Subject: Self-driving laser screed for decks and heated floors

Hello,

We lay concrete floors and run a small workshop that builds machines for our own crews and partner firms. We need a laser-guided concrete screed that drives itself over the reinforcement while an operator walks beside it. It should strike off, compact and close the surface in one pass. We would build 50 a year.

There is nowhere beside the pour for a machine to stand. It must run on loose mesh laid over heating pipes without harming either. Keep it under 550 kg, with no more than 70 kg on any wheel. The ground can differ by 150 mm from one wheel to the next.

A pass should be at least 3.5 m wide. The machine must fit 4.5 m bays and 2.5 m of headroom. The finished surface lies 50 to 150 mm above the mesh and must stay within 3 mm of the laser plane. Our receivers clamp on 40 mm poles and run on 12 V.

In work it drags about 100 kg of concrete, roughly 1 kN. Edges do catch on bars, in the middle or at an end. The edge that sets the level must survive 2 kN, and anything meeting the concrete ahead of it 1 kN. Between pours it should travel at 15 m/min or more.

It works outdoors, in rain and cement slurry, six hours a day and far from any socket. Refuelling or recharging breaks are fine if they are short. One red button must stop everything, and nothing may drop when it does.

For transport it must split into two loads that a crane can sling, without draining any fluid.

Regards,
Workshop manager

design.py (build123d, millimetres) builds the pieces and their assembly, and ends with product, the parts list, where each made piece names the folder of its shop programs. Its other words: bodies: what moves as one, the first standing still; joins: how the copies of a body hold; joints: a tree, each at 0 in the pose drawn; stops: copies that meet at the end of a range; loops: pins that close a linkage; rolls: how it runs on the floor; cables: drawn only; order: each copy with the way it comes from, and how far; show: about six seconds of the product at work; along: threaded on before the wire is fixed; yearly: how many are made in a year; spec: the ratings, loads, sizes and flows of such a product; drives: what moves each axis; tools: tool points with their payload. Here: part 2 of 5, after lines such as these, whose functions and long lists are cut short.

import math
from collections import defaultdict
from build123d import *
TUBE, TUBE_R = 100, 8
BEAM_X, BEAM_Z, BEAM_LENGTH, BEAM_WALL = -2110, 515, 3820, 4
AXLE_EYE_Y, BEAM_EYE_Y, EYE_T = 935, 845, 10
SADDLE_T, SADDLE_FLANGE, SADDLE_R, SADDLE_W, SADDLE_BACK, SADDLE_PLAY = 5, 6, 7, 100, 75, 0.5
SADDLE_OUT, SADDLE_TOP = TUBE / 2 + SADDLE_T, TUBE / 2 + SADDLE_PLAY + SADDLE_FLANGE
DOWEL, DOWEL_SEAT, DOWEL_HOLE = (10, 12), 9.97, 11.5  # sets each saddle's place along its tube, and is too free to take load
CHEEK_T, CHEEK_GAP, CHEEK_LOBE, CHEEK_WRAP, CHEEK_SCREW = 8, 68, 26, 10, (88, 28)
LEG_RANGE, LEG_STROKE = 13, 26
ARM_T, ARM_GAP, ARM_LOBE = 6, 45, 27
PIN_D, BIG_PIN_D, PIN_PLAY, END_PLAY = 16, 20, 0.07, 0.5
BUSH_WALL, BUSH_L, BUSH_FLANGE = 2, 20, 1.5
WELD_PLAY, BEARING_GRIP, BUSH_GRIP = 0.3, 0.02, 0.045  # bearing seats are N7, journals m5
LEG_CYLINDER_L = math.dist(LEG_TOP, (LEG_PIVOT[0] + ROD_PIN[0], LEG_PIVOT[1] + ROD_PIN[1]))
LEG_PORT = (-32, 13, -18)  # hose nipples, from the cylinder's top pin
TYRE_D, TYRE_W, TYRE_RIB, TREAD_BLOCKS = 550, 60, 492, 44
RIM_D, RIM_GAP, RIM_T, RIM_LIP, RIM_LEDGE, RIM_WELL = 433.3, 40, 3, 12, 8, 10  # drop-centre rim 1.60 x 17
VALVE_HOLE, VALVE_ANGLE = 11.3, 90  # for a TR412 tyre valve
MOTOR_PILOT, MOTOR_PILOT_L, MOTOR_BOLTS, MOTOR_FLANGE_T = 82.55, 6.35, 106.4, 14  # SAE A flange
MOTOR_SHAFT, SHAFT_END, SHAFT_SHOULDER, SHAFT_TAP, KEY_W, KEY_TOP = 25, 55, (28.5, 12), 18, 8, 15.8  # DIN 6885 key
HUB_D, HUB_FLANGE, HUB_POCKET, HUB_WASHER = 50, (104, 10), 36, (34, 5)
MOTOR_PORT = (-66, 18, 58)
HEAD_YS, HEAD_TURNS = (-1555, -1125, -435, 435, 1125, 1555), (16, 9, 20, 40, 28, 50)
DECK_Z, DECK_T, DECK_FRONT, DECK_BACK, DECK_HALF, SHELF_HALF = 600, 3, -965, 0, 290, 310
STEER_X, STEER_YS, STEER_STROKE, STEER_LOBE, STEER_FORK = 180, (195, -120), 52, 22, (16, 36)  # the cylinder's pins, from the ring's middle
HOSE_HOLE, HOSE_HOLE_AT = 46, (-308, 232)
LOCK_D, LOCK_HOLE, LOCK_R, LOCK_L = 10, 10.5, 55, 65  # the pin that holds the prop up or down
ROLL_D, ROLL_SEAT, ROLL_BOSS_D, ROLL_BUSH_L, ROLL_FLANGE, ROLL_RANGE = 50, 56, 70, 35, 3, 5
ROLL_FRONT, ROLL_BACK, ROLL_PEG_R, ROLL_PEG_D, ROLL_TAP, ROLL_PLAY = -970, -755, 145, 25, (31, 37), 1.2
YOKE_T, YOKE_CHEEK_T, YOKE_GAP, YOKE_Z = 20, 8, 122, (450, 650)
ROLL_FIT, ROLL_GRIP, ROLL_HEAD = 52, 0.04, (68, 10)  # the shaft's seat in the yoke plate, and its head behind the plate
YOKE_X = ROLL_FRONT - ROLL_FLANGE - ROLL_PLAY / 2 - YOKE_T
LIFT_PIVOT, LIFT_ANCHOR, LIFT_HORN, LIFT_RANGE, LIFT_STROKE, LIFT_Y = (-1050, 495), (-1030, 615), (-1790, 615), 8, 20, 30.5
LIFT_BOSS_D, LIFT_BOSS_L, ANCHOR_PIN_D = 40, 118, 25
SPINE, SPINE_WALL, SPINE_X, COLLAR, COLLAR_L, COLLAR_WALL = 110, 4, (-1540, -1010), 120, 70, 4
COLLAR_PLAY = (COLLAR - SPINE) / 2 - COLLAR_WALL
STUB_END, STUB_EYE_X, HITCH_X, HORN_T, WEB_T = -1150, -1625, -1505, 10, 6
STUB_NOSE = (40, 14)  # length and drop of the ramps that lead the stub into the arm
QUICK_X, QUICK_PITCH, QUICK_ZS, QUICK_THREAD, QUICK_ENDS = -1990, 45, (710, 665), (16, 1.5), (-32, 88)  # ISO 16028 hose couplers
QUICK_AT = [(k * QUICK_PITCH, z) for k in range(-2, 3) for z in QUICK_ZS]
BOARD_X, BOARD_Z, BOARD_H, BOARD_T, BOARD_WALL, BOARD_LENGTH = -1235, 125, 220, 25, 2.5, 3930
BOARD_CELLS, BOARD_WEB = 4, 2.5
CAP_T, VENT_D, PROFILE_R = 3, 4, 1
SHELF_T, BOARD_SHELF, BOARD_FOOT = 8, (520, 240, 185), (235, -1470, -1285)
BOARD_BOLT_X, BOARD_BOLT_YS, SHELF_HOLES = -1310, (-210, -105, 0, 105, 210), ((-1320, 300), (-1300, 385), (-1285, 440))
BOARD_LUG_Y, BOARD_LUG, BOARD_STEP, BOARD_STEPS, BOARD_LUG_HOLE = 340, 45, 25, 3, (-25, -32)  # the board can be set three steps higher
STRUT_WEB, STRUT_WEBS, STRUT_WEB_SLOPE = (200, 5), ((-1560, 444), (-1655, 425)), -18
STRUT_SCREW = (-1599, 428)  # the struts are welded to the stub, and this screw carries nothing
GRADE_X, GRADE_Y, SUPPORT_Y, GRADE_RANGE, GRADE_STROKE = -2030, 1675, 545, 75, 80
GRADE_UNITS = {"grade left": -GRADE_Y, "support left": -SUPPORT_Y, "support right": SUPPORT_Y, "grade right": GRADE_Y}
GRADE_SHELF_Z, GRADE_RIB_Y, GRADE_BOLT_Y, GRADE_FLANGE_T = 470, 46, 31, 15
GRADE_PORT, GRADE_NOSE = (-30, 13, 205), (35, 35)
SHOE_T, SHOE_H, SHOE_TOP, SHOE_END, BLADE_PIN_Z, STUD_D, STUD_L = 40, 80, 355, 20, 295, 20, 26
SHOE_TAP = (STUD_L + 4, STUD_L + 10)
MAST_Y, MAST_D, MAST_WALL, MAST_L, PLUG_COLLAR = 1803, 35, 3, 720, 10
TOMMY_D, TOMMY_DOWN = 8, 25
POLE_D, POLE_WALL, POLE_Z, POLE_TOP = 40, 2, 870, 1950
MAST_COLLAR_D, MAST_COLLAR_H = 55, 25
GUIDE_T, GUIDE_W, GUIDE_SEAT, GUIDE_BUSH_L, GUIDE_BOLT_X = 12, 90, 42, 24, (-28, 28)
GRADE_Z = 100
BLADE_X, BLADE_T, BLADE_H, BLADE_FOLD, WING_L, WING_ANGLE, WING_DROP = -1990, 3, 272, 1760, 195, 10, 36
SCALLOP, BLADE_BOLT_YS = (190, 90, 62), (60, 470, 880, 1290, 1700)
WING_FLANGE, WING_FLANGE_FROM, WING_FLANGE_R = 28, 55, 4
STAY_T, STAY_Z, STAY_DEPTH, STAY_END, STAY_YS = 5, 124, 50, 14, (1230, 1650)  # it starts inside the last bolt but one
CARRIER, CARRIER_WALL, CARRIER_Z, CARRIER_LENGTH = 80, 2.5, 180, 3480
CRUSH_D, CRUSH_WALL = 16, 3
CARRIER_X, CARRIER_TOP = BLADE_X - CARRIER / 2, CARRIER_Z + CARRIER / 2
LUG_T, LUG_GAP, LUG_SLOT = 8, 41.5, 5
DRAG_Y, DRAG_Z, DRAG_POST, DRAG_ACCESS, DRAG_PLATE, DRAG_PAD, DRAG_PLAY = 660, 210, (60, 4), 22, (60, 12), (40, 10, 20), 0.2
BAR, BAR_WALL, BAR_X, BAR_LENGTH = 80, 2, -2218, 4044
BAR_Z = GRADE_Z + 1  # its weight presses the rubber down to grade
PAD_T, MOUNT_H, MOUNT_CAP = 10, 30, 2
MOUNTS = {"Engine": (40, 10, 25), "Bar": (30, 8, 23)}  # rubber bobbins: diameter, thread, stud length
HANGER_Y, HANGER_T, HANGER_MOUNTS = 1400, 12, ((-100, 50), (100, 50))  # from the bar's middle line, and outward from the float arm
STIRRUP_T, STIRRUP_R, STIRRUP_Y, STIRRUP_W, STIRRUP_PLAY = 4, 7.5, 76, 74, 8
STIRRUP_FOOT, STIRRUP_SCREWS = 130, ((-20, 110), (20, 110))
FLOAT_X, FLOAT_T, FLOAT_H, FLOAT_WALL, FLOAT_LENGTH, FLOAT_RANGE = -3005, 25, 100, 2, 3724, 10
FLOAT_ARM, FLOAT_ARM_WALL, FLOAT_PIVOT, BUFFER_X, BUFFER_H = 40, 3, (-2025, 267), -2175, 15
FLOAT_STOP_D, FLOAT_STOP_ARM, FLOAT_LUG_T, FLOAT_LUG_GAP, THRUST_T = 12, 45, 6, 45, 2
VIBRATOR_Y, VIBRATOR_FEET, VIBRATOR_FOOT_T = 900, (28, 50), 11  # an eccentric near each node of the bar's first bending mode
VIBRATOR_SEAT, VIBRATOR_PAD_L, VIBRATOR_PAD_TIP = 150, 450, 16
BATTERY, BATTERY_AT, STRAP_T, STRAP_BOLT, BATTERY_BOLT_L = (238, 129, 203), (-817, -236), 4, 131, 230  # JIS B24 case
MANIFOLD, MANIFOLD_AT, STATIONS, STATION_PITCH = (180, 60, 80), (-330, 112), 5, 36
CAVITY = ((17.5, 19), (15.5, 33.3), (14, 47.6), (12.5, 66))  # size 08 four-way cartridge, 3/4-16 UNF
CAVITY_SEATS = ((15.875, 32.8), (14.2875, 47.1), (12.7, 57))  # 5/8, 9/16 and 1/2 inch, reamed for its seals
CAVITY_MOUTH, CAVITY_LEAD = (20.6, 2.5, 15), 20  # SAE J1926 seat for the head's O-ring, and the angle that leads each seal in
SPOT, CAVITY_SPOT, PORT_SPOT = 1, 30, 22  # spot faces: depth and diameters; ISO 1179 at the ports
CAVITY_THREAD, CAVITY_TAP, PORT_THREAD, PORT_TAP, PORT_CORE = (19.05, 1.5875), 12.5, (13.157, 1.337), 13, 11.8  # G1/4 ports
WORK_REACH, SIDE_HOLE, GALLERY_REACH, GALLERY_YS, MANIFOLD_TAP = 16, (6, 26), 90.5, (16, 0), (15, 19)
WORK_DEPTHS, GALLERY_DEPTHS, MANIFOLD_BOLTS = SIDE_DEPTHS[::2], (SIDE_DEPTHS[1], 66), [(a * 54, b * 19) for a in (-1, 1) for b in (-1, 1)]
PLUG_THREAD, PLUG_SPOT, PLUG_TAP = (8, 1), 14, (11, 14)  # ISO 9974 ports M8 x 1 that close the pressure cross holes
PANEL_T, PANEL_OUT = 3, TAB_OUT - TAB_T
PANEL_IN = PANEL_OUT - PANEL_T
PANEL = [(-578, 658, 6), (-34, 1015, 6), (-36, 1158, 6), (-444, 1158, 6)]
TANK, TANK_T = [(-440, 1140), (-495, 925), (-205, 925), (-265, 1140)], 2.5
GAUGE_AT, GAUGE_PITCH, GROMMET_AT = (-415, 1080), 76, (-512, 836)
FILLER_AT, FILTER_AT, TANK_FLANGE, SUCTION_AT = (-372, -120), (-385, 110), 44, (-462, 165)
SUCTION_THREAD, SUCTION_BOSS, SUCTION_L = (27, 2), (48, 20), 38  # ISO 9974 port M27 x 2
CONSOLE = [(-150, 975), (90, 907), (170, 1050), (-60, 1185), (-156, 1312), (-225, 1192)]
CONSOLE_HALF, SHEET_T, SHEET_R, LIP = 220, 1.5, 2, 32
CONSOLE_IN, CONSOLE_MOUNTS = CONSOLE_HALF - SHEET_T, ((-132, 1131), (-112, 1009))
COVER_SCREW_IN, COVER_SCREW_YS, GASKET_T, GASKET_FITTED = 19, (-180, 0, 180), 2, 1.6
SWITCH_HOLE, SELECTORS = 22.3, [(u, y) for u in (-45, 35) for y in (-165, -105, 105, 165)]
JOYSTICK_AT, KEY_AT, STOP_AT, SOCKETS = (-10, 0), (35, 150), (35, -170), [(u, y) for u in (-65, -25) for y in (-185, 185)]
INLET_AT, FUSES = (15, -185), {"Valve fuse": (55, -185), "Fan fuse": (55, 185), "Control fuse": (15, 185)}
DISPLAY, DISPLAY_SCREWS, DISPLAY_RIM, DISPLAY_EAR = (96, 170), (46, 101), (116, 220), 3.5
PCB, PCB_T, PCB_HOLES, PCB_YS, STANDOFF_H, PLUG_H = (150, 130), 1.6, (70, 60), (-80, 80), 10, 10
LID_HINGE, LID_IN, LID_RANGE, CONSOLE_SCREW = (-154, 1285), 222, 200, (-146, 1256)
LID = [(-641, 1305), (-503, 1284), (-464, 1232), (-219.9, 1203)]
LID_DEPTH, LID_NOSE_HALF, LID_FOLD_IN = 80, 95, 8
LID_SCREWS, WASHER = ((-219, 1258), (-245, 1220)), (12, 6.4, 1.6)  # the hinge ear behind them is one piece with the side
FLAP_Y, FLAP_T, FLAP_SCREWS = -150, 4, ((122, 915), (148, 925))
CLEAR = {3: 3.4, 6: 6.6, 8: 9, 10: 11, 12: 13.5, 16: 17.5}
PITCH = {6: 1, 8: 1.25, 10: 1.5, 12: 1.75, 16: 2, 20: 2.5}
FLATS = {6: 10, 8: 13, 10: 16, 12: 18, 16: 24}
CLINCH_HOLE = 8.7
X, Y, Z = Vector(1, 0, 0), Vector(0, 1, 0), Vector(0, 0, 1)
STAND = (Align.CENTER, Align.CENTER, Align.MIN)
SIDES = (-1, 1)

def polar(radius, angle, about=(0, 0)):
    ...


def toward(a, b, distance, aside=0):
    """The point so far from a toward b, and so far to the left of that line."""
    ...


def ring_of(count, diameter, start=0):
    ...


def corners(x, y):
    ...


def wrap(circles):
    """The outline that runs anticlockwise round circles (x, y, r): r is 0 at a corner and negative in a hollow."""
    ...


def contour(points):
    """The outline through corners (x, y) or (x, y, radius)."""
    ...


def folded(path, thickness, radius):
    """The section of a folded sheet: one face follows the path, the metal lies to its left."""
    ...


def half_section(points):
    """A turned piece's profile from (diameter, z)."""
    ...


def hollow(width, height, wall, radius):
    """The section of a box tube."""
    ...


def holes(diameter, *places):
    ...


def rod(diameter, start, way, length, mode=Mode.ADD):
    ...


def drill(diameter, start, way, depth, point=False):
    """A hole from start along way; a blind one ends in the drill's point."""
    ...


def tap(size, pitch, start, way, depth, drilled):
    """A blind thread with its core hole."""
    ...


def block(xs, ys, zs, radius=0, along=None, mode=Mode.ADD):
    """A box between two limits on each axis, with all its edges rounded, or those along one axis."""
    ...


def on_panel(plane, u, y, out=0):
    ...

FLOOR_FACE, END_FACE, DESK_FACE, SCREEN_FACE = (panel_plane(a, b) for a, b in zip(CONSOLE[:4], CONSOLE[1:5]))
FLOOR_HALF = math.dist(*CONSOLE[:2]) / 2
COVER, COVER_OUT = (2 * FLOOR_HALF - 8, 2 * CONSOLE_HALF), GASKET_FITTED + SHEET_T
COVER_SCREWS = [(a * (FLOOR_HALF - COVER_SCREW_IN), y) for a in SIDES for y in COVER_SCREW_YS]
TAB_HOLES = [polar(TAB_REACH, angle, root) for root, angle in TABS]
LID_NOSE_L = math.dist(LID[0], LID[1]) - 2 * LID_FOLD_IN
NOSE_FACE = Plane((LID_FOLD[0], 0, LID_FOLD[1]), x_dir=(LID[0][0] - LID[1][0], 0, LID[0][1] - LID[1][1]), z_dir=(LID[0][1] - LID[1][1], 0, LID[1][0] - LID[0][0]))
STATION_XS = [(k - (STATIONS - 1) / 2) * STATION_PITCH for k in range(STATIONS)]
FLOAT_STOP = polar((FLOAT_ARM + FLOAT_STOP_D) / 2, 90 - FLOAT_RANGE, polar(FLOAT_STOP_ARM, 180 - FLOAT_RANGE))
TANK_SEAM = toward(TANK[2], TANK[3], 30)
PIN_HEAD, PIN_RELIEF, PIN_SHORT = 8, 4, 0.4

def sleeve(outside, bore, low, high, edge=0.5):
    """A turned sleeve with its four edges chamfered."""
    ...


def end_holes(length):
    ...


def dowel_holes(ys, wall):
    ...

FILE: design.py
def make_battery_strap():
    with BuildPart() as part:
        with BuildSketch():
            SlotOverall(2 * STRAP_BOLT + 26, 26)
            holes(CLEAR[8], (-STRAP_BOLT, 0), (STRAP_BOLT, 0))
        extrude(amount=STRAP_T)
    return part.part


def manifold_ports():
    """The mouths of the work ports, of the pressure cross holes and of the pressure and tank galleries: place and the way in."""
    length, width, height = MANIFOLD
    work = [((x, -width / 2, height - depth), Y) for x in STATION_XS for depth in WORK_DEPTHS]
    cross = [((x, width / 2, height - GALLERY_DEPTHS[0]), -Y) for x in STATION_XS]
    return work + cross + [((end * length / 2, y, height - depth), X * -end) for end in SIDES for y, depth in zip(GALLERY_YS, GALLERY_DEPTHS)]


def cavity_cones():
    """The seat of the head's O-ring and the lead-in of each seal: diameter and depth at the top, angle, and diameter at the foot."""
    diameter, depth, angle = CAVITY_MOUTH
    return [(diameter, 0, angle, diameter - 2 * depth * math.tan(math.radians(angle)))] + [(*step, CAVITY_LEAD, seat[0]) for step, seat in zip(CAVITY, CAVITY_SEATS)]


def make_manifold():
    """Five cartridge cavities, each with two work ports and a cross hole from the pressure gallery; the tank gallery runs under them.
    A seal only passes holes in bores wider than itself, and rests just below its lead-in."""
    length, width, height = MANIFOLD
    with BuildPart() as part:
        Box(length, width, height, align=STAND)
        for x in STATION_XS:
            seat = Vector(x, 0, height - SPOT)
            drill(CAVITY_SPOT, seat, Z, SPOT)
            for diameter, depth in CAVITY:
                drill(diameter, seat, -Z, depth, point=True)
            for diameter, depth in (*CAVITY_SEATS, (CAVITY_THREAD[0], CAVITY_TAP)):
                drill(diameter, seat, -Z, depth)
            for top, depth, angle, foot in cavity_cones():
                add(Solid.make_cone(top / 2, foot / 2, (top - foot) / 2 / math.tan(math.radians(angle)), Plane(seat - Z * depth, z_dir=-Z)), mode=Mode.SUBTRACT)
        for mouth, way in manifold_ports():
            spot, size, depth = (PLUG_SPOT, PLUG_THREAD[0], PLUG_TAP[0]) if way == -Y else (PORT_SPOT, PORT_THREAD[0], SPOT + PORT_TAP)
            drill(spot, mouth, way, SPOT)
            if way == X:
                drill(PORT_CORE, mouth, way, length)
            if way == Y:
                drill(PORT_CORE, mouth, way, SPOT + WORK_REACH, point=True)
            if way in (Y, -Y):
                drill(SIDE_HOLE[0], mouth, way, SIDE_HOLE[1])
            drill(size, mouth, way, depth)
        for x, y in MANIFOLD_BOLTS:
            tap(8, PITCH[8], (x, y, 0), Z, *MANIFOLD_TAP)
    return part.part


# ---- Side panels and oil tank
def side_panel(gauge):
    with BuildPart() as part:
        with BuildSketch():
            add(contour(PANEL))
            holes(CLINCH_HOLE, *TAB_HOLES)
            holes(CLEAR[6], *CONSOLE_MOUNTS)
            holes(16, GROMMET_AT)
            if gauge:
                holes(CLEAR[10], *[(GAUGE_AT[0], GAUGE_AT[1] + a * GAUGE_PITCH / 2) for a in SIDES])
        extrude(amount=PANEL_T / 2, both=True)
    return part.part


def make_side_panel_left():
    return side_panel(True)


def make_side_panel_right():
    return side_panel(False)


def make_tank_shell():
    """Back and floor of the oil tank, with a lip for its front; the side panels close its ends."""
    with BuildPart() as part:
        extrude(Plane.XZ * folded([*TANK[:3], TANK_SEAM], TANK_T, 3), PANEL_IN, both=True)
        drill(SUCTION_THREAD[0] + 2, (*SUCTION_AT, TANK[1][1]), Z, TANK_T)
    return part.part


def make_tank_front():
    with BuildPart() as part:
        Box(math.dist(TANK_SEAM, TANK[3]), 2 * PANEL_IN, TANK_T, align=(Align.MIN, Align.CENTER, Align.MIN))
    return part.part


def make_tank_top():
    with BuildPart() as part:
        with BuildSketch():
            add(contour([(TANK[0][0] - 5, -PANEL_IN), (TANK[3][0] + 5, -PANEL_IN), (TANK[3][0] + 5, PANEL_IN), (TANK[0][0] - 5, PANEL_IN)]))
            holes(60, FILLER_AT, FILTER_AT)
            holes(CLINCH_HOLE, *[(x, y + a * TANK_FLANGE) for x, y in (FILLER_AT, FILTER_AT) for a in SIDES])
        extrude(amount=TANK_T)
    return part.part


def pipe(diameter, wall, length):
    with BuildPart() as part:
        with BuildSketch():
            Circle(diameter / 2)
            Circle(diameter / 2 - wall, mode=Mode.SUBTRACT)
        extrude(amount=length)
    return part.part


def make_suction_boss():
    with BuildPart() as part:
        with BuildSketch():
            Circle(SUCTION_BOSS[0] / 2)
            holes(SUCTION_THREAD[0], (0, 0))
        extrude(amount=SUCTION_BOSS[1])
    return part.part


def make_gauge_pad():
    """Seal-welded inside the tank; it takes the gauge's hollow bolts."""
    with BuildPart() as part:
        with BuildSketch():
            SlotCenterToCenter(GAUGE_PITCH, 28, rotation=90)
            holes(10, (0, -GAUGE_PITCH / 2), (0, GAUGE_PITCH / 2))
        extrude(amount=PAD_T)
    return part.part


# ---- Console and lid
CONSOLE_SEAM = toward(CONSOLE[4], CONSOLE[5], LIP)


def pierce(plane, diameter, places):
    for u, y in places:
        drill(diameter, on_panel(plane, u, y), -plane.z_dir, SHEET_T)


def make_console_top():
    with BuildPart() as part:
        extrude(Plane.XZ * folded([toward(CONSOLE[1], CONSOLE[0], LIP), *CONSOLE[1:5], CONSOLE_SEAM], SHEET_T, SHEET_R), CONSOLE_IN, both=True)
        pierce(DESK_FACE, SWITCH_HOLE, SELECTORS + [JOYSTICK_AT])
        pierce(END_FACE, SWITCH_HOLE, [KEY_AT, STOP_AT])
        pierce(SCREEN_FACE, CLINCH_HOLE, corners(*DISPLAY_SCREWS))
        pierce(FLOOR_FACE, CLINCH_HOLE, [p for p in COVER_SCREWS if p[0] > 0])
        with BuildSketch(SCREEN_FACE):
            RectangleRounded(*DISPLAY, 5)
        extrude(amount=-SHEET_T, mode=Mode.SUBTRACT)
    return part.part


def make_console_front():
    with BuildPart() as part:
        extrude(Plane.XZ * folded([CONSOLE_SEAM, CONSOLE[5], CONSOLE[0], toward(CONSOLE[0], CONSOLE[1], LIP)], SHEET_T, SHEET_R), CONSOLE_IN, both=True)
        pierce(FLOOR_FACE, CLINCH_HOLE, [p for p in COVER_SCREWS if p[0] < 0])
    return part.part


def make_console_side():
    with BuildPart() as part:
        with BuildSketch():
            add(contour([(*corner, SHEET_R + SHEET_T) for corner in CONSOLE]))
            holes(CLINCH_HOLE, LID_HINGE, CONSOLE_SCREW, *CONSOLE_MOUNTS)
        extrude(amount=SHEET_T / 2, both=True)
    return part.part


def make_console_cover():
    with BuildPart() as part:
        with BuildSketch():
            RectangleRounded(*COVER, 6)
            holes(7.5, *COVER_SCREWS)
            holes(SWITCH_HOLE, *SOCKETS, INLET_AT, *FUSES.values())
            holes(4.2, *[(u, centre + y) for centre in PCB_YS for u, y in corners(*PCB_HOLES)])
        extrude(amount=SHEET_T)
    return part.part


def gasket(outside, window, screws):
    with BuildPart() as part:
        with BuildSketch():
            RectangleRounded(*outside, 6)
            RectangleRounded(*window, 5, mode=Mode.SUBTRACT)
            holes(CLEAR[6], *screws)
        extrude(amount=GASKET_T)
    return part.part


def make_cover_gasket():
    """Seals the cover against the lips and the sides' edges."""
    return gasket(COVER, (2 * (FLOOR_HALF - LIP), 2 * (CONSOLE_HALF - 12)), COVER_SCREWS)


def make_display_gasket():
    """Lies under the display's rim."""
    return gasket(DISPLAY_RIM, DISPLAY, corners(*DISPLAY_SCREWS))


def make_console_spacer():
    return sleeve(20, CLEAR[6], 0, PANEL_IN - CONSOLE_HALF)


def make_driver_board():
    with BuildPart() as part:
        with BuildSketch():
            Rectangle(*PCB)
            holes(3.2, *corners(*PCB_HOLES))
        extrude(amount=PCB_T)
    return part.part


def make_lid_skin():
    with BuildPart() as part:
        extrude(Plane.XZ * folded([toward(LID[0], LID[1], 0, LID_DEPTH), *LID], SHEET_T, SHEET_R), LID_IN, both=True)
        for side in SIDES:
            taper = contour([(-1, side * LID_IN), (LID_NOSE_L - 1, side * LID_NOSE_HALF), (2 * LID_NOSE_L, side * LID_NOSE_HALF), (2 * LID_NOSE_L, side * LID_IN)])
            extrude(NOSE_FACE * taper, 2 * LID_DEPTH, both=True, mode=Mode.SUBTRACT)
    return part.part


def lid_side(side):
    """A flange of the lid: its ear carries the hinge, and its nose folds in along the skin's taper."""
    far = toward(LID[1], LID[0], 200)
    with BuildPart() as part:
        plan = folded([(-600, LID_IN), (0, LID_IN), (LID_NOSE_L, LID_NOSE_HALF)], SHEET_T, SHEET_R)
        extrude(NOSE_FACE * plan, 300, both=True)
        outline = [(*far, 0), *[(*corner, 0) for corner in LID[1:]], (*LID_HINGE, 15), (-215, 1274, 0), (-429, 1313, 0),
                   (*toward(LID[1], LID[0], 0, -LID_DEPTH), 0), (*toward(LID[1], LID[0], 200, -LID_DEPTH), 0)]
        extrude(Plane.XZ * wrap(outline), 300, both=True, mode=Mode.INTERSECT)
        drill(8.3, (LID_HINGE[0], -LID_IN, LID_HINGE[1]), -Y, SHEET_T)
        for x, z in LID_SCREWS:
            drill(CLINCH_HOLE, (x, -LID_IN, z), -Y, SHEET_T)
        if side > 0:
            mirror(about=Plane.XZ, mode=Mode.REPLACE)
    return part.part


def make_lid_side_left():
    return lid_side(-1)


def make_lid_side_right():
    return lid_side(1)


def make_flap_lug():
    with BuildPart() as part:
        with BuildSketch():
            add(contour([toward(CONSOLE[1], CONSOLE[2], 6), (112, 895, 6), (168, 915, 6), toward(CONSOLE[1], CONSOLE[2], 75)]))
            holes(CLINCH_HOLE, *FLAP_SCREWS)
        extrude(amount=SHEET_T / 2, both=True)
    return part.part


def make_splash_flap():
    with BuildPart() as part:
        with BuildSketch():
            add(contour([(70, 875, 8), (88, 770, 200), (94, 588, 6), (114, 595, 6), (168, 820, 200), (168, 945, 6), (112, 930, 6)]))
            holes(CLEAR[6], *FLAP_SCREWS)
        extrude(amount=FLAP_T / 2, both=True)
    return part.part


# ---- Roll yoke and central arm
def make_yoke_plate():
    """Its origin is on the roll axis; the slot in its ear takes the frame's peg and limits the roll."""
    half, (low, high), play = YOKE_GAP / 2 + YOKE_CHEEK_T + 8, (z - BEAM_Z for z in YOKE_Z), 1
    x, y = polar(ROLL_PEG_R, ROLL_RANGE)
    with BuildPart() as part:
        with BuildSketch():
            add(contour([(-half, low - 8, 8), (half, low - 8, 8), (x + 34, -42, 20), (x + 34, 42, 20), (half, 60, 15), (half, high + 8, 8), (-half, high + 8, 8)]))
            holes(ROLL_FIT, (0, 0))
            with Locations((x, 0)):
                SlotCenterToCenter(2 * (y - play) + 0.2, ROLL_PEG_D + 2 * play, rotation=90, mode=Mode.SUBTRACT)
        extrude(amount=YOKE_T)
    return part.part


def make_yoke_cheek():
    with BuildPart() as part:
        with BuildSketch():
            add(wrap([(YOKE_X, YOKE_Z[0], 0), (YOKE_X, YOKE_Z[1], 0), (*LIFT_ANCHOR, 32), (*LIFT_PIVOT, 32)]))
            holes(BIG_PIN_D, LIFT_PIVOT)
            holes(ANCHOR_PIN_D, LIFT_ANCHOR)
        extrude(amount=YOKE_CHEEK_T / 2, both=True)
    return part.part


ROLL_SHAFT_L = ROLL_BACK + ROLL_FLANGE + ROLL_PLAY / 2 - YOKE_X


def make_roll_shaft():
    """Pressed through the bored yoke plate from behind until its head seats, and welded round the head with an 8 mm fillet."""
    d, seat, (head, height) = ROLL_D - 0.08, ROLL_FIT + ROLL_GRIP, ROLL_HEAD
    with BuildPart() as part:
        revolve(half_section([(0, -height), (head - 2, -height), (head, 1 - height), (head, 0), (seat, 0), (seat, YOKE_T - 4), (d, YOKE_T),
                              (d, ROLL_SHAFT_L - 1), (d - 2, ROLL_SHAFT_L), (0, ROLL_SHAFT_L)]), Axis.Z)
        tap(16, PITCH[16], (0, 0, ROLL_SHAFT_L), -Z, *ROLL_TAP)
    return part.part


def make_roll_retainer():
    return sleeve(68, CLEAR[16], 0, 8)


def make_central_arm():
    """Its origin is its open mouth."""
    with BuildPart() as part:
        extrude(Plane.YZ * hollow(SPINE, SPINE, SPINE_WALL, TUBE_R), SPINE_X[1] - SPINE_X[0])
        drill(BIG_PIN_D, (HITCH_X - SPINE_X[0], -SPINE / 2, 0), Y, SPINE)
        drill(LIFT_BOSS_D, (LIFT_PIVOT[0] - SPINE_X[0], -SPINE / 2, LIFT_PIVOT[1] - BEAM_Z), Y, SPINE)
    return part.part


def make_arm_collar():
    """Slides over the arm's mouth with play and lies on its top; both ends are welded along top and sides."""
    with BuildPart() as part:
        extrude(Plane.YZ * hollow(COLLAR, COLLAR, COLLAR_WALL, TUBE_R + 4), COLLAR_L)
        drill(BIG_PIN_D, (HITCH_X - SPINE_X[0], -COLLAR / 2, COLLAR_PLAY), Y, COLLAR)
    return part.part


def make_lift_boss():
    return sleeve(LIFT_BOSS_D - 0.1, BIG_PIN_D + 2 * BUSH_WALL, -LIFT_BOSS_L / 2, LIFT_BOSS_L / 2)


# ---- Head
STUB_X = BEAM_X + TUBE / 2
BOARD_TOP, BOARD_BACK, WEB_TOP = BOARD_Z + BOARD_H, BOARD_X - BOARD_T, BEAM_Z + TUBE / 2 + WEB_T


def make_head_beam():
    with BuildPart() as part:
        extrude(Plane.XZ * hollow(TUBE, TUBE, BEAM_WALL, TUBE_R), BEAM_LENGTH / 2, both=True)
        end_holes(BEAM_LENGTH)
        dowel_holes([*HEAD_YS, *GRADE_UNITS.values()], BEAM_WALL)
        for side in SIDES:
            for x in GUIDE_BOLT_X:
                drill(CLEAR[10], (x, side * MAST_Y, TUBE / 2), -Z, TUBE)
    return part.part


def make_beam_eye():
    with BuildPart() as part:
        with BuildSketch():
            add(wrap([(-72, 0, 0), (72, 0, 0), (0, 36, 27)]))
            holes(26, (0, 36))
        extrude(amount=EYE_T / 2, both=True)
    return part.part


def make_head_stub():
    with BuildPart() as part:
        extrude(Plane.YZ * hollow(TUBE, TUBE, BEAM_WALL, TUBE_R), STUB_END - STUB_X)
        drill(BIG_PIN_D, (HITCH_X - STUB_X, -TUBE / 2, 0), Y, TUBE)
    return part.part


def make_stub_ramp():
    """One stands on each wall at the stub's end, and leads it into the arm."""
    (length, drop), outside, inside = STUB_NOSE, TUBE / 2, TUBE / 2 - BEAM_WALL
    with BuildPart() as part:
        with BuildSketch():
            add(contour([(-30, inside), (0, inside), (0, outside), (length, outside - drop, 4), (length, outside - drop - 14, 4), (-30, inside - 12, 4)]))
        extrude(amount=WEB_T / 2, both=True)
    return part.part


def make_coupler_plate():
    """All ten hoses to the head part here for transport; the sensors' lead passes below them."""
    half, top = 2 * QUICK_PITCH + 28, QUICK_ZS[0] + 25
    with BuildPart() as part:
        with BuildSketch():
            add(contour([(-half, WEB_TOP), (half, WEB_TOP), (half, top, 15), (-half, top, 15)]))
            holes(QUICK_THREAD[0] + 0.5, *QUICK_AT)
            with Locations((0, WEB_TOP + 38)):
                SlotOverall(150, 40, mode=Mode.SUBTRACT)
        extrude(amount=WEB_T)
    return part.part


def make_drag_post():
    """Hangs from the beam and takes the blade's drag off the piston rods; its origin is the seat of its pad."""
    width, wall = DRAG_POST
    with BuildPart() as part:
        extrude(Pos(-width / 2, 0, -25) * hollow(width, width, wall, 2 * wall), BEAM_Z - TUBE / 2 - DRAG_Z + 25, dir=Z)
        drill(CLEAR[8], (0, 0, 0), -X, wall)
        drill(DRAG_ACCESS, (-width, 0, 0), X, wall)
    return part.part


SENSOR_X, SENSOR_HOLES, SENSOR_FOOT_T = BEAM_X + 20, [(0, -35), (0, 35)], 7


def make_head_web():
    """Ties the stub to the beam, above and below; its origin is on the beam's middle."""
    with BuildPart() as part:
        with BuildSketch():
            add(contour([(-35, -190, 10), (40, -190, 10), (230, -36, 10), (230, 36, 10), (40, 190, 10), (-35, 190, 10)]))
        extrude(amount=WEB_T)
    return part.part


def make_sensor_pad():
    with BuildPart() as part:
        with BuildSketch():
            RectangleRounded(52, 96, 6)
            holes(6, *SENSOR_HOLES)
        extrude(amount=PAD_T)
    return part.part


def make_lift_horn():
    with BuildPart() as part:
        with BuildSketch():
            add(wrap([(-1850, 490, 10), (-1690, 490, 10), (-1690, 548, 10), (*LIFT_HORN, 28), (-1850, 548, 10)]))
            holes(BIG_PIN_D, LIFT_HORN)
        extrude(amount=HORN_T / 2, both=True)
    return part.part


def make_board_strut():
    foot, back, front = BOARD_TOP + SHELF_T, BOARD_FOOT[1] + 8, BOARD_FOOT[2] - 8
    with BuildPart() as part:
        with BuildSketch():
            add(contour([(-1670, 500, 8), (-1670, 420, 20), (back, foot), (front, foot), (front, foot + 22, 15), (-1500, 445, 60), (-1555, 451, 15), (-1555, 500, 8)]))
            holes(10, STRUT_SCREW)
        extrude(amount=HORN_T / 2, both=True)
    return part.part

def make_strut_web():
    """Two of them close the struts to a box, which bears a heap at one end of the board."""
    with BuildPart() as part:
        Box(STRUT_WEB[0], TUBE, STRUT_WEB[1], align=(Align.MIN, Align.CENTER, Align.MIN))
    return part.part


def make_board_foot():
    half, back, front = BOARD_FOOT
    with BuildPart() as part:
        with BuildSketch():
            add(contour([(back, -75, 10), (front - 60, -half, 10), (front, -half, 10), (front, half, 10), (front - 60, half, 10), (back, 75, 10)]))
            holes(12, *[(BOARD_BOLT_X, y) for y in BOARD_BOLT_YS])
        extrude(amount=SHELF_T)
    return part.part


def make_board_shelf():
    """The board bears on its front edge; the board's lugs pass through its two slots."""
    wide, narrow, depth = BOARD_SHELF
    with BuildPart() as part:
        with BuildSketch():
            add(contour([(BOARD_BACK, -wide, 4), (BOARD_BACK, wide, 4), (BOARD_BACK - 14, wide, 6), (BOARD_X - depth, narrow, 20),
                         (BOARD_X - depth, -narrow, 20), (BOARD_BACK - 14, -wide, 6)]))
            holes(CLEAR[10], *[(BOARD_BOLT_X, y) for y in BOARD_BOLT_YS])
            holes(CLEAR[8], *[(x, a * y) for a in SIDES for x, y in SHELF_HOLES])
            with Locations(*[(BOARD_BACK, a * BOARD_LUG_Y) for a in SIDES]):
                RectangleRounded(2 * BOARD_LUG + 6, 2 * SHELF_T, 2, mode=Mode.SUBTRACT)
        extrude(amount=SHELF_T)
    return part.part


BOARD_LUG_HOLES = [(BOARD_LUG_HOLE[0], BOARD_LUG_HOLE[1] - k * BOARD_STEP) for k in range(2 * BOARD_STEPS + 1)]
BOARD_RIB_HOLES = [BOARD_LUG_HOLES[0], BOARD_LUG_HOLES[BOARD_STEPS]]


def make_board_rib():
    """Hangs under the shelf, and is bolted to a lug of the board; its origin is on the board's upper back edge."""
    low = BOARD_RIB_HOLES[1][1] - 22
    with BuildPart() as part:
        with BuildSketch():
            add(contour([(-8, -SHELF_T), (-105, -SHELF_T), (-105, -22, 6), (-BOARD_LUG, low, 8), (-8, low, 6)]))
            holes(CLEAR[10], *BOARD_RIB_HOLES)
        extrude(amount=WEB_T / 2, both=True)
    return part.part


def make_board_lug():
    """Its row of holes sets the board's height over the blade."""
    with BuildPart() as part:
        with BuildSketch():
            add(contour([(0, -4), (-BOARD_LUG, -4, 8), (-BOARD_LUG, 18 - BOARD_H, 8), (0, 4 - BOARD_H)]))
            holes(CLEAR[10], *BOARD_LUG_HOLES)
        extrude(amount=SHELF_T / 2, both=True)
    return part.part


def board_section():
    """Three webs part it into cells, and keep its faces from buckling when an end snags."""
    pitch = (BOARD_H - 2 * BOARD_WALL + BOARD_WEB) / BOARD_CELLS
    with BuildSketch() as section:
        RectangleRounded(BOARD_T, BOARD_H, PROFILE_R)
        with GridLocations(0, pitch, 1, BOARD_CELLS):
            RectangleRounded(BOARD_T - 2 * BOARD_WALL, pitch - BOARD_WEB, PROFILE_R, mode=Mode.SUBTRACT)
    return section.face()


def make_tall_board():
    with BuildPart() as part:
        extrude(Plane.XZ * board_section(), BOARD_LENGTH / 2, both=True)
    return part.part


def end_cap(width, height):
    with BuildPart() as part:
        with BuildSketch():
            Rectangle(width, height)
            holes(VENT_D, (0, height / 2 - 10))
        extrude(amount=CAP_T / 2, both=True)
    return part.part


def make_board_cap():
    return end_cap(BOARD_T, BOARD_H)


# ---- Grade units and masts
def make_grade_shelf():
    """Its origin is on the cylinder's axis."""
    back = BEAM_X + SADDLE_OUT - GRADE_X
    with BuildPart() as part:
        with BuildSketch():
            add(contour([(back, -SADDLE_W / 2), (32, -SADDLE_W / 2, 6), (32, SADDLE_W / 2, 6), (back, SADDLE_W / 2)]))
            holes(GRADE_NOSE[0] + 0.5, (0, 0))
            holes(CLEAR[10], (0, -GRADE_BOLT_Y), (0, GRADE_BOLT_Y))
        extrude(amount=SHELF_T)
    return part.part


def make_grade_rib():
    """Its origin is the middle of the beam."""
    low, front, bend, notch = GRADE_SHELF_Z + SHELF_T - BEAM_Z, GRADE_X + 26 - BEAM_X, SADDLE_R + SADDLE_T, SADDLE_TOP + WELD_PLAY
    with BuildPart() as part:
        with BuildSketch():
            add(contour([(SADDLE_OUT, low), (front, low), (front, 30, 30), (SADDLE_OUT + 15, 85, 20), (CHEEK_WRAP, 72, 8), (CHEEK_WRAP, notch), (SADDLE_OUT, notch, bend)]))
        extrude(amount=WEB_T / 2, both=True)
    return part.part


def shoe(studs):
    """Screws on a grade cylinder's rod, with thread lock, and carries the blade's pin; its origin is the seat of the rod."""
    with BuildPart() as part:
        block((-SHOE_T / 2, SHOE_T / 2), (-SHOE_END, studs[-1] + SHOE_END), (-SHOE_H, 0))
        drill(PIN_D, (-SHOE_T / 2, 0, BLADE_PIN_Z - SHOE_TOP), X, SHOE_T)
        for y in studs:
            tap(STUD_D, PITCH[STUD_D], (0, y, 0), -Z, *SHOE_TAP)
    return part.part


def make_mast_shoe():
    return shoe([0, MAST_Y - GRADE_Y])


def make_support_shoe():
    return shoe([0])


def make_mast_plug():
    spigot, root = MAST_D - 2 * MAST_WALL - 0.4, STUD_D - 1.4 * PITCH[STUD_D]
    with BuildPart() as part:
        revolve(half_section([(0, -STUD_L), (STUD_D - 4, -STUD_L), (STUD_D, 2 - STUD_L), (STUD_D, -PIN_RELIEF), (root, -PIN_RELIEF), (root, 0), (MAST_D - 1.2, 0), (MAST_D - 0.2, 0.5),
                              (MAST_D - 0.2, PLUG_COLLAR), (spigot, PLUG_COLLAR), (spigot, PLUG_COLLAR + 19), (spigot - 2, PLUG_COLLAR + 20), (0, PLUG_COLLAR + 20)]), Axis.Z)
    return part.part


def make_mast():
    """A tommy bar through its top screws it into the shoe; the pole hides that hole."""
    with BuildPart() as part:
        add(pipe(MAST_D, MAST_WALL, MAST_L))
        drill(TOMMY_D, (-MAST_D / 2, 0, MAST_L - TOMMY_DOWN), X, MAST_D)
    return part.part


def make_receiver_pole():
    return pipe(POLE_D, POLE_WALL, POLE_TOP - POLE_Z)


def make_mast_collar():
    """Bonded to the pole; its knob bears on the mast and sets the receiver's height."""
    d, half, pole, mast = MAST_COLLAR_D - 1, MAST_COLLAR_H, POLE_D + 0.3, MAST_D + 0.4
    with BuildPart() as part:
        revolve(half_section([(mast + 1, -half), (d - 2, -half), (d, 1 - half), (d, half - 1), (d - 2, half),
                              (pole + 1, half), (pole, half - 0.5), (pole, 0), (mast, 0), (mast, 0.5 - half)]), Axis.Z)
        drill(8, (0, 0, -half / 2), X, d)
    return part.part


def make_mast_guide():
    """Its origin is on the mast's axis."""
    back = BEAM_X - GRADE_X
    with BuildPart() as part:
        with BuildSketch():
            add(wrap([(0, 0, 31), (back - 40, GUIDE_W / 2 - 10, 10), (back - 40, 10 - GUIDE_W / 2, 10)]))
            holes(GUIDE_SEAT, (0, 0))
            holes(CLEAR[10], *[(back + x, 0) for x in GUIDE_BOLT_X])
        extrude(amount=GUIDE_T / 2, both=True)
    return part.part


def make_mast_bush():
    """Snaps through its guide; the barb keeps it there when the cold has shrunk it."""
    seat, bore, top, barb = GUIDE_SEAT - 0.02, MAST_D + 0.4, GUIDE_BUSH_L - GUIDE_T, -GUIDE_T - 0.4
    with BuildPart() as part:
        revolve(half_section([(bore + 1, barb - 4), (seat - 1, barb - 4), (seat + 0.9, barb - 1), (seat + 0.9, barb), (seat, barb), (seat, 0), (48, 0), (48, top - 1), (46, top),
                              (bore + 1, top), (bore, top - 0.5), (bore, barb - 3.5)]), Axis.Z)
    return part.part


# ---- Blade, vibrating bar and float
WING_ROOT = (BLADE_T, BLADE_FOLD)
WING_TIP = polar(WING_L, 90 - WING_ANGLE, WING_ROOT)


def blade(side):
    """Half of the blade, scalloped under the head legs, with a wing folded forward and its top folded back; its origin is the middle of the edge.
    The halves are butt welded to one deep girder, which keeps the edge straight between the four grade cylinders."""
    top, bottom, depth = SCALLOP
    wing = Plane((BLADE_T, BLADE_FOLD, 0), x_dir=(*polar(1, 90 - WING_ANGLE), 0), z_dir=(*polar(1, -WING_ANGLE), 0))
    root, tip, bend = (10, BLADE_H), (WING_L, BLADE_H - WING_DROP), WING_FLANGE_R + BLADE_T
    ridge = Plane(wing.from_local_coords(tip), x_dir=wing.z_dir, z_dir=wing.from_local_coords(root) - wing.from_local_coords(tip))
    with BuildPart() as part:
        extrude(folded([(BLADE_T, 0), WING_ROOT, WING_TIP], BLADE_T, BLADE_T), BLADE_H, dir=Z)
        for y in HEAD_YS[3:]:
            scallop = contour([(y - top / 2, BLADE_H), (y - bottom / 2, BLADE_H - depth, 25), (y + bottom / 2, BLADE_H - depth, 25), (y + top / 2, BLADE_H)])
            extrude(Plane.YZ * scallop, 2 * BLADE_T, both=True, mode=Mode.SUBTRACT)
        extrude(wing * contour([root, tip, (WING_L, BLADE_H)]), 2 * BLADE_T, both=True, mode=Mode.SUBTRACT)
        extrude(ridge * folded([(0, -BLADE_T), (0, bend), (-WING_FLANGE, bend)], BLADE_T, WING_FLANGE_R), math.dist(root, tip) - WING_FLANGE_FROM, dir=ridge.z_dir)
        for y in BLADE_BOLT_YS:
            with BuildSketch(Plane.YZ):
                with Locations((y, CARRIER_Z - GRADE_Z)):
                    SlotOverall(15, CLEAR[8], rotation=90)
            extrude(amount=BLADE_T, mode=Mode.SUBTRACT)
        if side < 0:
            mirror(about=Plane.XZ, mode=Mode.REPLACE)
    return part.part


def make_blade_left():
    return blade(-1)


def make_blade_right():
    return blade(1)


def make_wing_stay():
    """Stitch welded behind the blade, low down where it snags; it carries the wing past the end of the blade beam."""
    fold, tip = (0, BLADE_FOLD + BLADE_T * math.tan(math.radians(WING_ANGLE / 2)), 2 * BLADE_T), toward(WING_TIP, WING_ROOT, STAY_T, -BLADE_T)
    with BuildPart() as part:
        with BuildSketch():
            add(contour([(0, STAY_YS[0]), fold, tip, (tip[0] - STAY_END, tip[1], 4), (-STAY_DEPTH, BLADE_FOLD + 20, 30), (-STAY_DEPTH, STAY_YS[1], 30), (-STAY_END, STAY_YS[0], 4)]))
        extrude(amount=STAY_T / 2, both=True)
    return part.part


def make_blade_beam():
    with BuildPart() as part:
        extrude(Plane.XZ * hollow(CARRIER, CARRIER, CARRIER_WALL, PROFILE_R), CARRIER_LENGTH / 2, both=True)
        for side in SIDES:
            for y in BLADE_BOLT_YS:
                drill(CRUSH_D, (CARRIER / 2, side * y, 0), -X, CARRIER)
    return part.part


def make_crush_sleeve():
    """Welded through the blade beam, so that a blade bolt doesn't squeeze it."""
    return pipe(CRUSH_D, CRUSH_WALL, CARRIER)


def make_lug_pad():
    """Leads a pair of lugs into the blade beam's side walls."""
    with BuildPart() as part:
        with BuildSketch():
            RectangleRounded(CARRIER - 6, 100, 6)
        extrude(amount=LUG_T)
    return part.part


def blade_lug(slotted):
    """Its origin is on the pin."""
    foot = CARRIER_TOP + LUG_T - BLADE_PIN_Z
    with BuildPart() as part:
        with BuildSketch():
            add(wrap([(-36, foot, 0), (36, foot, 0), (0, 0, 24)]))
            if slotted:
                SlotCenterToCenter(2 * LUG_SLOT, PIN_D + 0.2, mode=Mode.SUBTRACT)
            else:
                holes(PIN_D, (0, 0))
        extrude(amount=LUG_T / 2, both=True)
    return part.part


def make_blade_lug():
    return blade_lug(False)


def make_slotted_lug():
    return blade_lug(True)


def make_drag_plate():
    """Stands on the blade beam's back, and slides on the pad of a drag post over the whole stroke."""
    with BuildPart() as part:
        with BuildSketch():
            RectangleRounded(DRAG_PLATE[0], 2 * GRADE_RANGE + DRAG_PAD[0], 8)
        extrude(amount=DRAG_PLATE[1])
    return part.part


def make_bar_hanger():
    """Two rubber mounts stand on it, far apart, so that drag can't tip the bar; its origin is over the middle of the bar."""
    front, (reach, row) = BLADE_X - 4 - BAR_X, HANGER_MOUNTS[1]
    side, floor, ear = STIRRUP_W / 2 + STIRRUP_PLAY, STIRRUP_Y - STIRRUP_PLAY, STIRRUP_Y + STIRRUP_T + STIRRUP_PLAY
    with BuildPart() as part:
        with BuildSketch():
            add(contour([(front, -40, 6), (front, 40, 6), (reach + 15, ear, 15), (side, ear, 4), (side, floor, 3), (-side, floor, 3), (-side, ear, 4),
                         (-reach - 20, ear, 15), (-reach - 20, row - 20, 15), (60, -40, 60)]))
            holes(CLEAR[8], *HANGER_MOUNTS)
            holes(8, (BUFFER_X - BAR_X, 0))
        extrude(amount=HANGER_T / 2, both=True)
    return part.part


def make_bar_stirrup():
    """Carries the bar on top of two mounts. Its neck stands free in the hanger's notch, which stops it under a heavy drag,
    and its shoulders catch on the hanger if the rubber fails; its origin is level with its foot."""
    (reach, row), rise = HANGER_MOUNTS[1], CARRIER_TOP + HANGER_T + MOUNT_H - (BAR_Z + BAR + PAD_T)
    half = [(STIRRUP_W / 2, -1), (STIRRUP_W / 2, rise - MOUNT_H + STIRRUP_PLAY, 3), (reach + 18, rise - MOUNT_H + STIRRUP_PLAY, 3), (reach + 18, 2 * rise)]
    with BuildPart() as part:
        extrude(Plane.YZ * folded([(row - 18, rise), (STIRRUP_Y, rise), (STIRRUP_Y, 0), (STIRRUP_FOOT, 0)], STIRRUP_T, STIRRUP_R), 2 * reach, both=True)
        extrude(Plane.XZ * contour(half + [(-x, *rest) for x, *rest in half[::-1]]), STIRRUP_FOOT, both=True, mode=Mode.INTERSECT)
        for x, y in HANGER_MOUNTS + STIRRUP_SCREWS:
            drill(CLEAR[8], (x, y, 0), Z, rise + STIRRUP_T)
    return part.part


def make_vibrating_bar():
    with BuildPart() as part:
        extrude(Plane.XZ * hollow(BAR, BAR, BAR_WALL, PROFILE_R), BAR_LENGTH / 2, both=True)
        for side in SIDES:
            for x, y in STIRRUP_SCREWS:
                drill(12, (x, side * (HANGER_Y + y), BAR / 2), -Z, BAR_WALL)
    return part.part


def make_bar_cap():
    return end_cap(BAR, BAR)


def make_mount_pad():
    """A stirrup is screwed on it."""
    with BuildPart() as part:
        with BuildSketch():
            with Locations((0, (STIRRUP_Y + STIRRUP_FOOT) / 2)):
                RectangleRounded(BAR - 6, STIRRUP_FOOT - STIRRUP_Y + 16, 8)
            holes(8, *STIRRUP_SCREWS)
        extrude(amount=PAD_T)
    return part.part


def make_vibrator_pad():
    """It tapers both ways, so that its weld ends on the bar's middle line, where the bar flexes little."""
    half = [(VIBRATOR_PAD_TIP / 2, -VIBRATOR_PAD_L / 2, 8), (BAR / 2 - 3, -VIBRATOR_SEAT / 2, 50), (BAR / 2 - 3, VIBRATOR_SEAT / 2, 50), (VIBRATOR_PAD_TIP / 2, VIBRATOR_PAD_L / 2, 8)]
    with BuildPart() as part:
        with BuildSketch():
            add(contour(half + [(-x, *rest) for x, *rest in half[::-1]]))
            holes(8, *corners(*VIBRATOR_FEET))
        extrude(amount=PAD_T)
    return part.part


def make_float_lug():
    """Its origin is on the pin."""
    foot = CARRIER_TOP + HANGER_T - FLOAT_PIVOT[1]
    with BuildPart() as part:
        with BuildSketch():
            add(wrap([(-60, foot, 0), (24, foot, 0), (0, 0, 22), (*FLOAT_STOP, 16)]))
            holes(PIN_D, (0, 0))
            holes(FLOAT_STOP_D + WELD_PLAY, FLOAT_STOP)
        extrude(amount=FLOAT_LUG_T / 2, both=True)
    return part.part


FLOAT_STOP_L = FLOAT_LUG_GAP + 2 * FLOAT_LUG_T + 8


def make_float_stop():
    """Bridges the two lugs and ends the float's lift."""
    with BuildPart() as part:
        Cylinder(FLOAT_STOP_D / 2, FLOAT_STOP_L)
    return part.part


FLOAT_ARM_X = (FLOAT_X - 35 - FLOAT_PIVOT[0], 20)


def make_float_arm():
    """Its origin is on its pin."""
    with BuildPart() as part:
        extrude(Plane.YZ.offset(FLOAT_ARM_X[0]) * hollow(FLOAT_ARM, FLOAT_ARM, FLOAT_ARM_WALL, PROFILE_R), FLOAT_ARM_X[1] - FLOAT_ARM_X[0])
        drill(PIN_D, (0, -FLOAT_ARM / 2, 0), Y, FLOAT_ARM)
    return part.part


def make_float_bracket():
    """Straddles the float; its origin is the middle of the float's top."""
    top, half = FLOAT_PIVOT[1] + 12 - GRADE_Z - FLOAT_H, FLOAT_T / 2
    with BuildPart() as part:
        with BuildSketch():
            add(contour([(-half, 0), (half, 0), (half, -35), (half + 12, -35, 4), (90, top - 28, 10), (90, top, 6), (-30, top, 6), (-30, -35, 4), (-half, -35)]))
        extrude(amount=WEB_T / 2, both=True)
    return part.part


def make_float():
    with BuildPart() as part:
        extrude(Plane.XZ * hollow(FLOAT_T, FLOAT_H, FLOAT_WALL, PROFILE_R), FLOAT_LENGTH / 2, both=True)
    return part.part


def make_float_cap():
    return end_cap(FLOAT_T, FLOAT_H)


# ---- Standard parts
def hexagon(flats, low, high):
    return Solid.extrude(Face(Wire.make_polygon([(*polar(flats / 3 ** 0.5, 60 * k), low) for k in range(6)])), Z * (high - low))


def shank(size, length):
    return half_section([(0, 0), (size, 0), (size, 0.6 - length), (size - 1.2, -length), (0, -length)])


def hex_bolt(size, length):
    """ISO 4017."""
    with BuildPart() as part:
        add(hexagon(FLATS[size], 0, {6: 4, 8: 5.3, 10: 6.4, 16: 10}[size]))
        revolve(shank(size, length), Axis.Z)
    return part.part


def cap_screw(size, length):
    """ISO 4762."""
    head, key = {6: (10, 5), 8: (13, 6), 12: (18, 10)}[size]
    with BuildPart() as part:
        Cylinder(head / 2, size, align=STAND)
        revolve(shank(size, length), Axis.Z)
        add(hexagon(key, 0.45 * size, size), mode=Mode.SUBTRACT)
    return part.part


def button_screw(size, length):
    """ISO 7380, and the pan head of ISO 7045 for M3."""
    head, height, key = {3: (5.6, 2.4, 1.5), 6: (10.5, 3.3, 4)}[size]
    with BuildPart() as part:
        revolve(half_section([(0, 0), (head, 0), (head, 0.2 * height), (0.85 * head, 0.55 * height), (0.5 * head, height), (0, height)]), Axis.Z)
        revolve(shank(size, length), Axis.Z)
        add(hexagon(key, 0.4 * height, height), mode=Mode.SUBTRACT)
    return part.part


def make_drive_wheel_screw():
    """ISO 10642 M8 x 16."""
    with BuildPart() as part:
        revolve(half_section([(0, 0), (17.9, 0), (8, -4.95), (8, -15.2), (6.4, -16), (0, -16)]), Axis.Z)
        add(hexagon(5, -3, 0), mode=Mode.SUBTRACT)
    return part.part


LOCK_NUTS = {8: (17.9, 9.4), 10: (21.8, 11.4), 12: (26, 13.8), 16: (34.5, 18.3)}  # DIN 6926: flange, height


def lock_nut(size):
    flange, height = LOCK_NUTS[size]
    with BuildPart() as part:
        revolve(half_section([(0, 0), (flange, 0), (flange, 0.15 * size), (FLATS[size] - 1, 0.3 * size), (FLATS[size] - 1, height), (0, height)]), Axis.Z)
        add(hexagon(FLATS[size], 0, 0.8 * height))
        drill(size, (0, 0, 0), Z, height)
    return part.part


def make_clinch_nut():
    with BuildPart() as part:
        revolve(half_section([(6, -0.9), (CLINCH_HOLE, -0.9), (CLINCH_HOLE, 0), (11, 0), (11, 4), (6, 4)]), Axis.Z)
    return part.part


def ring(outside, bore, height):
    with BuildPart() as part:
        Cylinder(outside / 2, height, align=STAND)
        drill(bore, (0, 0, 0), Z, height)
    return part.part


def flanged_bush(bore, seat, length, flange, thickness):
    """z = 0 is under the flange; it is made oversize for an H7 seat."""
    seat += BUSH_GRIP
    with BuildPart() as part:
        revolve(half_section([(bore, thickness), (bore, -length), (seat - 1, -length), (seat, 0.5 - length), (seat, 0), (flange, 0), (flange, thickness)]), Axis.Z)
    return part.part


def bearing_ring(sizes, inner):
    """The inner ring, or the outer ring with balls and seals."""
    bore, outside, width = sizes
    split = bore + 0.32 * (outside - bore)
    with BuildPart() as part:
        revolve(half_section([(bore, 0), (split, 0), (split, width), (bore, width)] if inner else
                             [(split + 0.1, 0.3), (outside - 6, 0.3), (outside - 6, 0), (outside, 0),
                              (outside, width), (outside - 6, width), (outside - 6, width - 0.3), (split + 0.1, width - 0.3)]), Axis.Z)
    return part.part


def make_dowel():
    """ISO 2338."""
    d, length = DOWEL
    with BuildPart() as part:
        revolve(half_section([(0, 0), (d - 2, 0), (d, 1), (d, length - 1), (d - 2, length), (0, length)]), Axis.Z)
    return part.part


def make_prop_pin():
    """z = 0 is under its grip; the two balls behind its tip are left off."""
    with BuildPart() as part:
        revolve(half_section([(0, 24), (8, 24), (8, 20), (24, 20, 2), (24, 14), (14, 10), (14, 0), (0, 0)]), Axis.Z)
        revolve(shank(LOCK_D, LOCK_L), Axis.Z)
    return part.part


def make_hub_plug():
    with BuildPart() as part:
        revolve(half_section([(0, -3), (40, -3), (44, 0), (HUB_POCKET + 0.6, 0), (HUB_POCKET + 0.6, 7), (HUB_POCKET - 1, 9), (HUB_POCKET - 5, 9), (HUB_POCKET - 5, 0), (0, 0)]), Axis.Z)
    return part.part


def make_tyre():
    """With a rib on each side wall and staggered shoulder blocks; it is drawn solid."""
    bead, half, lip = RIM_GAP / 2, TYRE_W / 2, RIM_D + 2 * RIM_LIP
    with BuildPart() as part:
        flank = [(RIM_D, bead), (lip, bead), (lip, bead + RIM_T), (lip + 22, half, 20), (TYRE_D - 14, half - 2, 10), (TYRE_D, 12, 20)]
        revolve(half_section(flank + [(d, -s, *r) for d, s, *r in flank[::-1]]), Axis.Z)
        revolve(half_section([(TYRE_RIB + a * 3, b * (half + 0.5)) for a, b in ((-1, -1), (1, -1), (1, 1), (-1, 1))]), Axis.Z)
        for side in SIDES:
            with Locations((0, 0, side * 20)):
                with PolarLocations(TYRE_D / 2, TREAD_BLOCKS, 90 / TREAD_BLOCKS * (1 + side)):
                    Box(20, 12, 36, mode=Mode.SUBTRACT)
    return part.part


def make_tyre_valve():
    """z = 0 is the floor of the rim's well."""
    with BuildPart() as part:
        revolve(half_section([(0, -4), (13, -4), (15, 0), (VALVE_HOLE, 0), (VALVE_HOLE, RIM_T + 0.2), (13, RIM_T + 0.2), (9, 16), (7.7, 16), (7.7, 20), (9.5, 20), (9.5, 31, 2), (0, 31)]), Axis.Z)
    return part.part


def mount_rubber(kind):
    with BuildPart() as part:
        rod(MOUNTS[kind][0], (0, 0, MOUNT_CAP), Z, MOUNT_H - 2 * MOUNT_CAP)
    return part.part


def mount_stud(kind):
    """The steel cap that is bonded to each end of the rubber."""
    diameter, size, length = MOUNTS[kind]
    with BuildPart() as part:
        Cylinder(diameter / 2, MOUNT_CAP, align=STAND)
        revolve(shank(size, length), Axis.Z)
    return part.part


def make_float_buffer():
    with BuildPart() as part:
        Cylinder(14, BUFFER_H, align=STAND)
        rod(8, (0, 0, 0), -Z, HANGER_T)
    return part.part


def make_drag_pad():
    diameter, height, stud = DRAG_PAD
    with BuildPart() as part:
        revolve(half_section([(0, 0), (diameter, 0), (diameter, height - 2), (diameter - 6, height), (0, height)]), Axis.Z)
        revolve(shank(8, stud), Axis.Z)
    return part.part


def make_hose_grommet():
    """z = 0 is the deck's face."""
    d = HOSE_HOLE
    with BuildPart() as part:
        revolve(half_section([(d - 8, -DECK_T - 3), (d, -DECK_T - 3), (d + 2, -DECK_T), (d, -DECK_T), (d, 0), (d + 10, 0), (d + 6, 3), (d - 8, 3)]), Axis.Z)
    return part.part


# ---- Hydraulic units
def make_wheel_motor():
    """Orbital motor; z = 0 is its flange face and its ports look along -x."""
    x, y, z = MOTOR_PORT
    with BuildPart() as part:
        with BuildSketch():
            add(wrap([(0, -MOTOR_BOLTS / 2, 13), (0, 0, 45), (0, MOTOR_BOLTS / 2, 13), (0, 0, 45)]))
            holes(CLEAR[12], *ring_of(2, MOTOR_BOLTS, 90))
        extrude(amount=MOTOR_FLANGE_T)
        revolve(half_section([(0, -MOTOR_PILOT_L), (MOTOR_PILOT - 0.05, -MOTOR_PILOT_L), (MOTOR_PILOT - 0.05, 0), (74, 0), (74, 30),
                              (84, 42), (84, 95), (86, 95), (86, 138), (84, 138), (84, 152, 5), (0, 152)]), Axis.Z)
        block((x + 16, 0), (-34, 34), (z - 22, z + 30), 6, Axis.X)
        for side in SIDES:
            rod(20, (x, side * y, z), X, 16)
        for place in ring_of(7, 64):
            rod(13, (*place, 152), Z, 6)
        drill(SHAFT_SHOULDER[0] + 0.1, (0, 0, -MOTOR_PILOT_L), Z, 24)
        drill(36, (0, 0, 17), Z, 40)
    return part.part


def make_motor_shaft():
    d, (collar, shoulder) = MOTOR_SHAFT - 0.02, SHAFT_SHOULDER
    with BuildPart() as part:
        revolve(half_section([(0, -SHAFT_END), (d - 2, -SHAFT_END), (d, 1 - SHAFT_END), (d, -shoulder), (collar, -shoulder), (collar, 17.1), (35.9, 17.1), (35.9, 56.9), (0, 56.9)]), Axis.Z)
        block((6, KEY_TOP - 0.3), (0.02 - KEY_W / 2, KEY_W / 2 - 0.02), (-50, -18))
        drill(8, (0, 0, -SHAFT_END), Z, SHAFT_TAP)
    return part.part


def piston_room(bore, shaft, middle, stroke, end):
    """Hollows a barrel that stands along z for a piston 20 long, and opens the gland below it."""
    drill(bore, (0, 0, middle - stroke - 10), Z, 2 * stroke + 20)
    drill(shaft + 0.1, (0, 0, middle), -Z, middle - end)


def piston_rod(bore, shaft, middle, end):
    rod(bore - 0.1, (0, 0, middle - 10), Z, 20)
    rod(shaft, (0, 0, middle), -Z, middle - end)


def eye(outside, pin, width, z):
    rod(outside, (0, -width / 2, z), Y, width)
    drill(pin, (0, -width / 2, z), Y, width)


LEG_PISTON, LIFT_PISTON, GRADE_PISTON, LIFT_L = -80, -230, 115, LIFT_ANCHOR[0] - LIFT_HORN[0]


def make_leg_cylinder():
    """Its origin is on its top pin, and it hangs along -z."""
    x, y, z = LEG_PORT
    with BuildPart() as part:
        revolve(half_section([(0, 0), (26, 0), (26, -14), (40, -20), (40, -143), (36, -146), (0, -146)]), Axis.Z)
        block((x - 9, 0), (-y - 9, y + 9), (z - 36, z - 16), 3, Axis.Z)
        for side in SIDES:
            rod(13, (x, side * y, z), -Z, 16)
        eye(28, PIN_D, CHEEK_GAP - 1, 0)
        piston_room(32, 16, LEG_PISTON, LEG_STROKE, -146)
    return part.part


def make_leg_rod():
    with BuildPart() as part:
        piston_rod(32, 16, LEG_PISTON, -LEG_CYLINDER_L)
        eye(30, PIN_D, ARM_GAP - 1, -LEG_CYLINDER_L)
    return part.part


LIFT_PORTS = ((-46, -120), (-46, -285))


def make_lift_cylinder():
    with BuildPart() as part:
        revolve(half_section([(0, 0), (32, 0), (32, -22), (58, -34), (58, -306), (52, -312), (0, -312)]), Axis.Z)
        for x, z in LIFT_PORTS:
            rod(16, (x, 0, z), X, 20)
        eye(44, ANCHOR_PIN_D, 2 * LIFT_Y - END_PLAY, 0)
        piston_room(50, 25, LIFT_PISTON, LIFT_STROKE, -312)
    return part.part


def make_lift_rod():
    with BuildPart() as part:
        piston_rod(50, 25, LIFT_PISTON, -LIFT_L)
        eye(38, BIG_PIN_D, TUBE - 2 * LIFT_Y - END_PLAY, -LIFT_L)
    return part.part


STEER_PISTON, STEER_GLAND, STEER_PORTS, STEER_PORT_OUT, STEER_PLUG = -134, -216, (-66, -202), 38, (0, -36, -60)


def fork(z, way):
    """A cylinder's forked end round the pin at z; its base lies toward way."""
    gap, width = STEER_FORK
    block((-15, 15), (-width / 2, width / 2), sorted((z, z + way * 42)))
    eye(30, PIN_D, width, z)
    block((-15, 15), (-gap / 2, gap / 2), (z - 32, z + 32), mode=Mode.SUBTRACT)
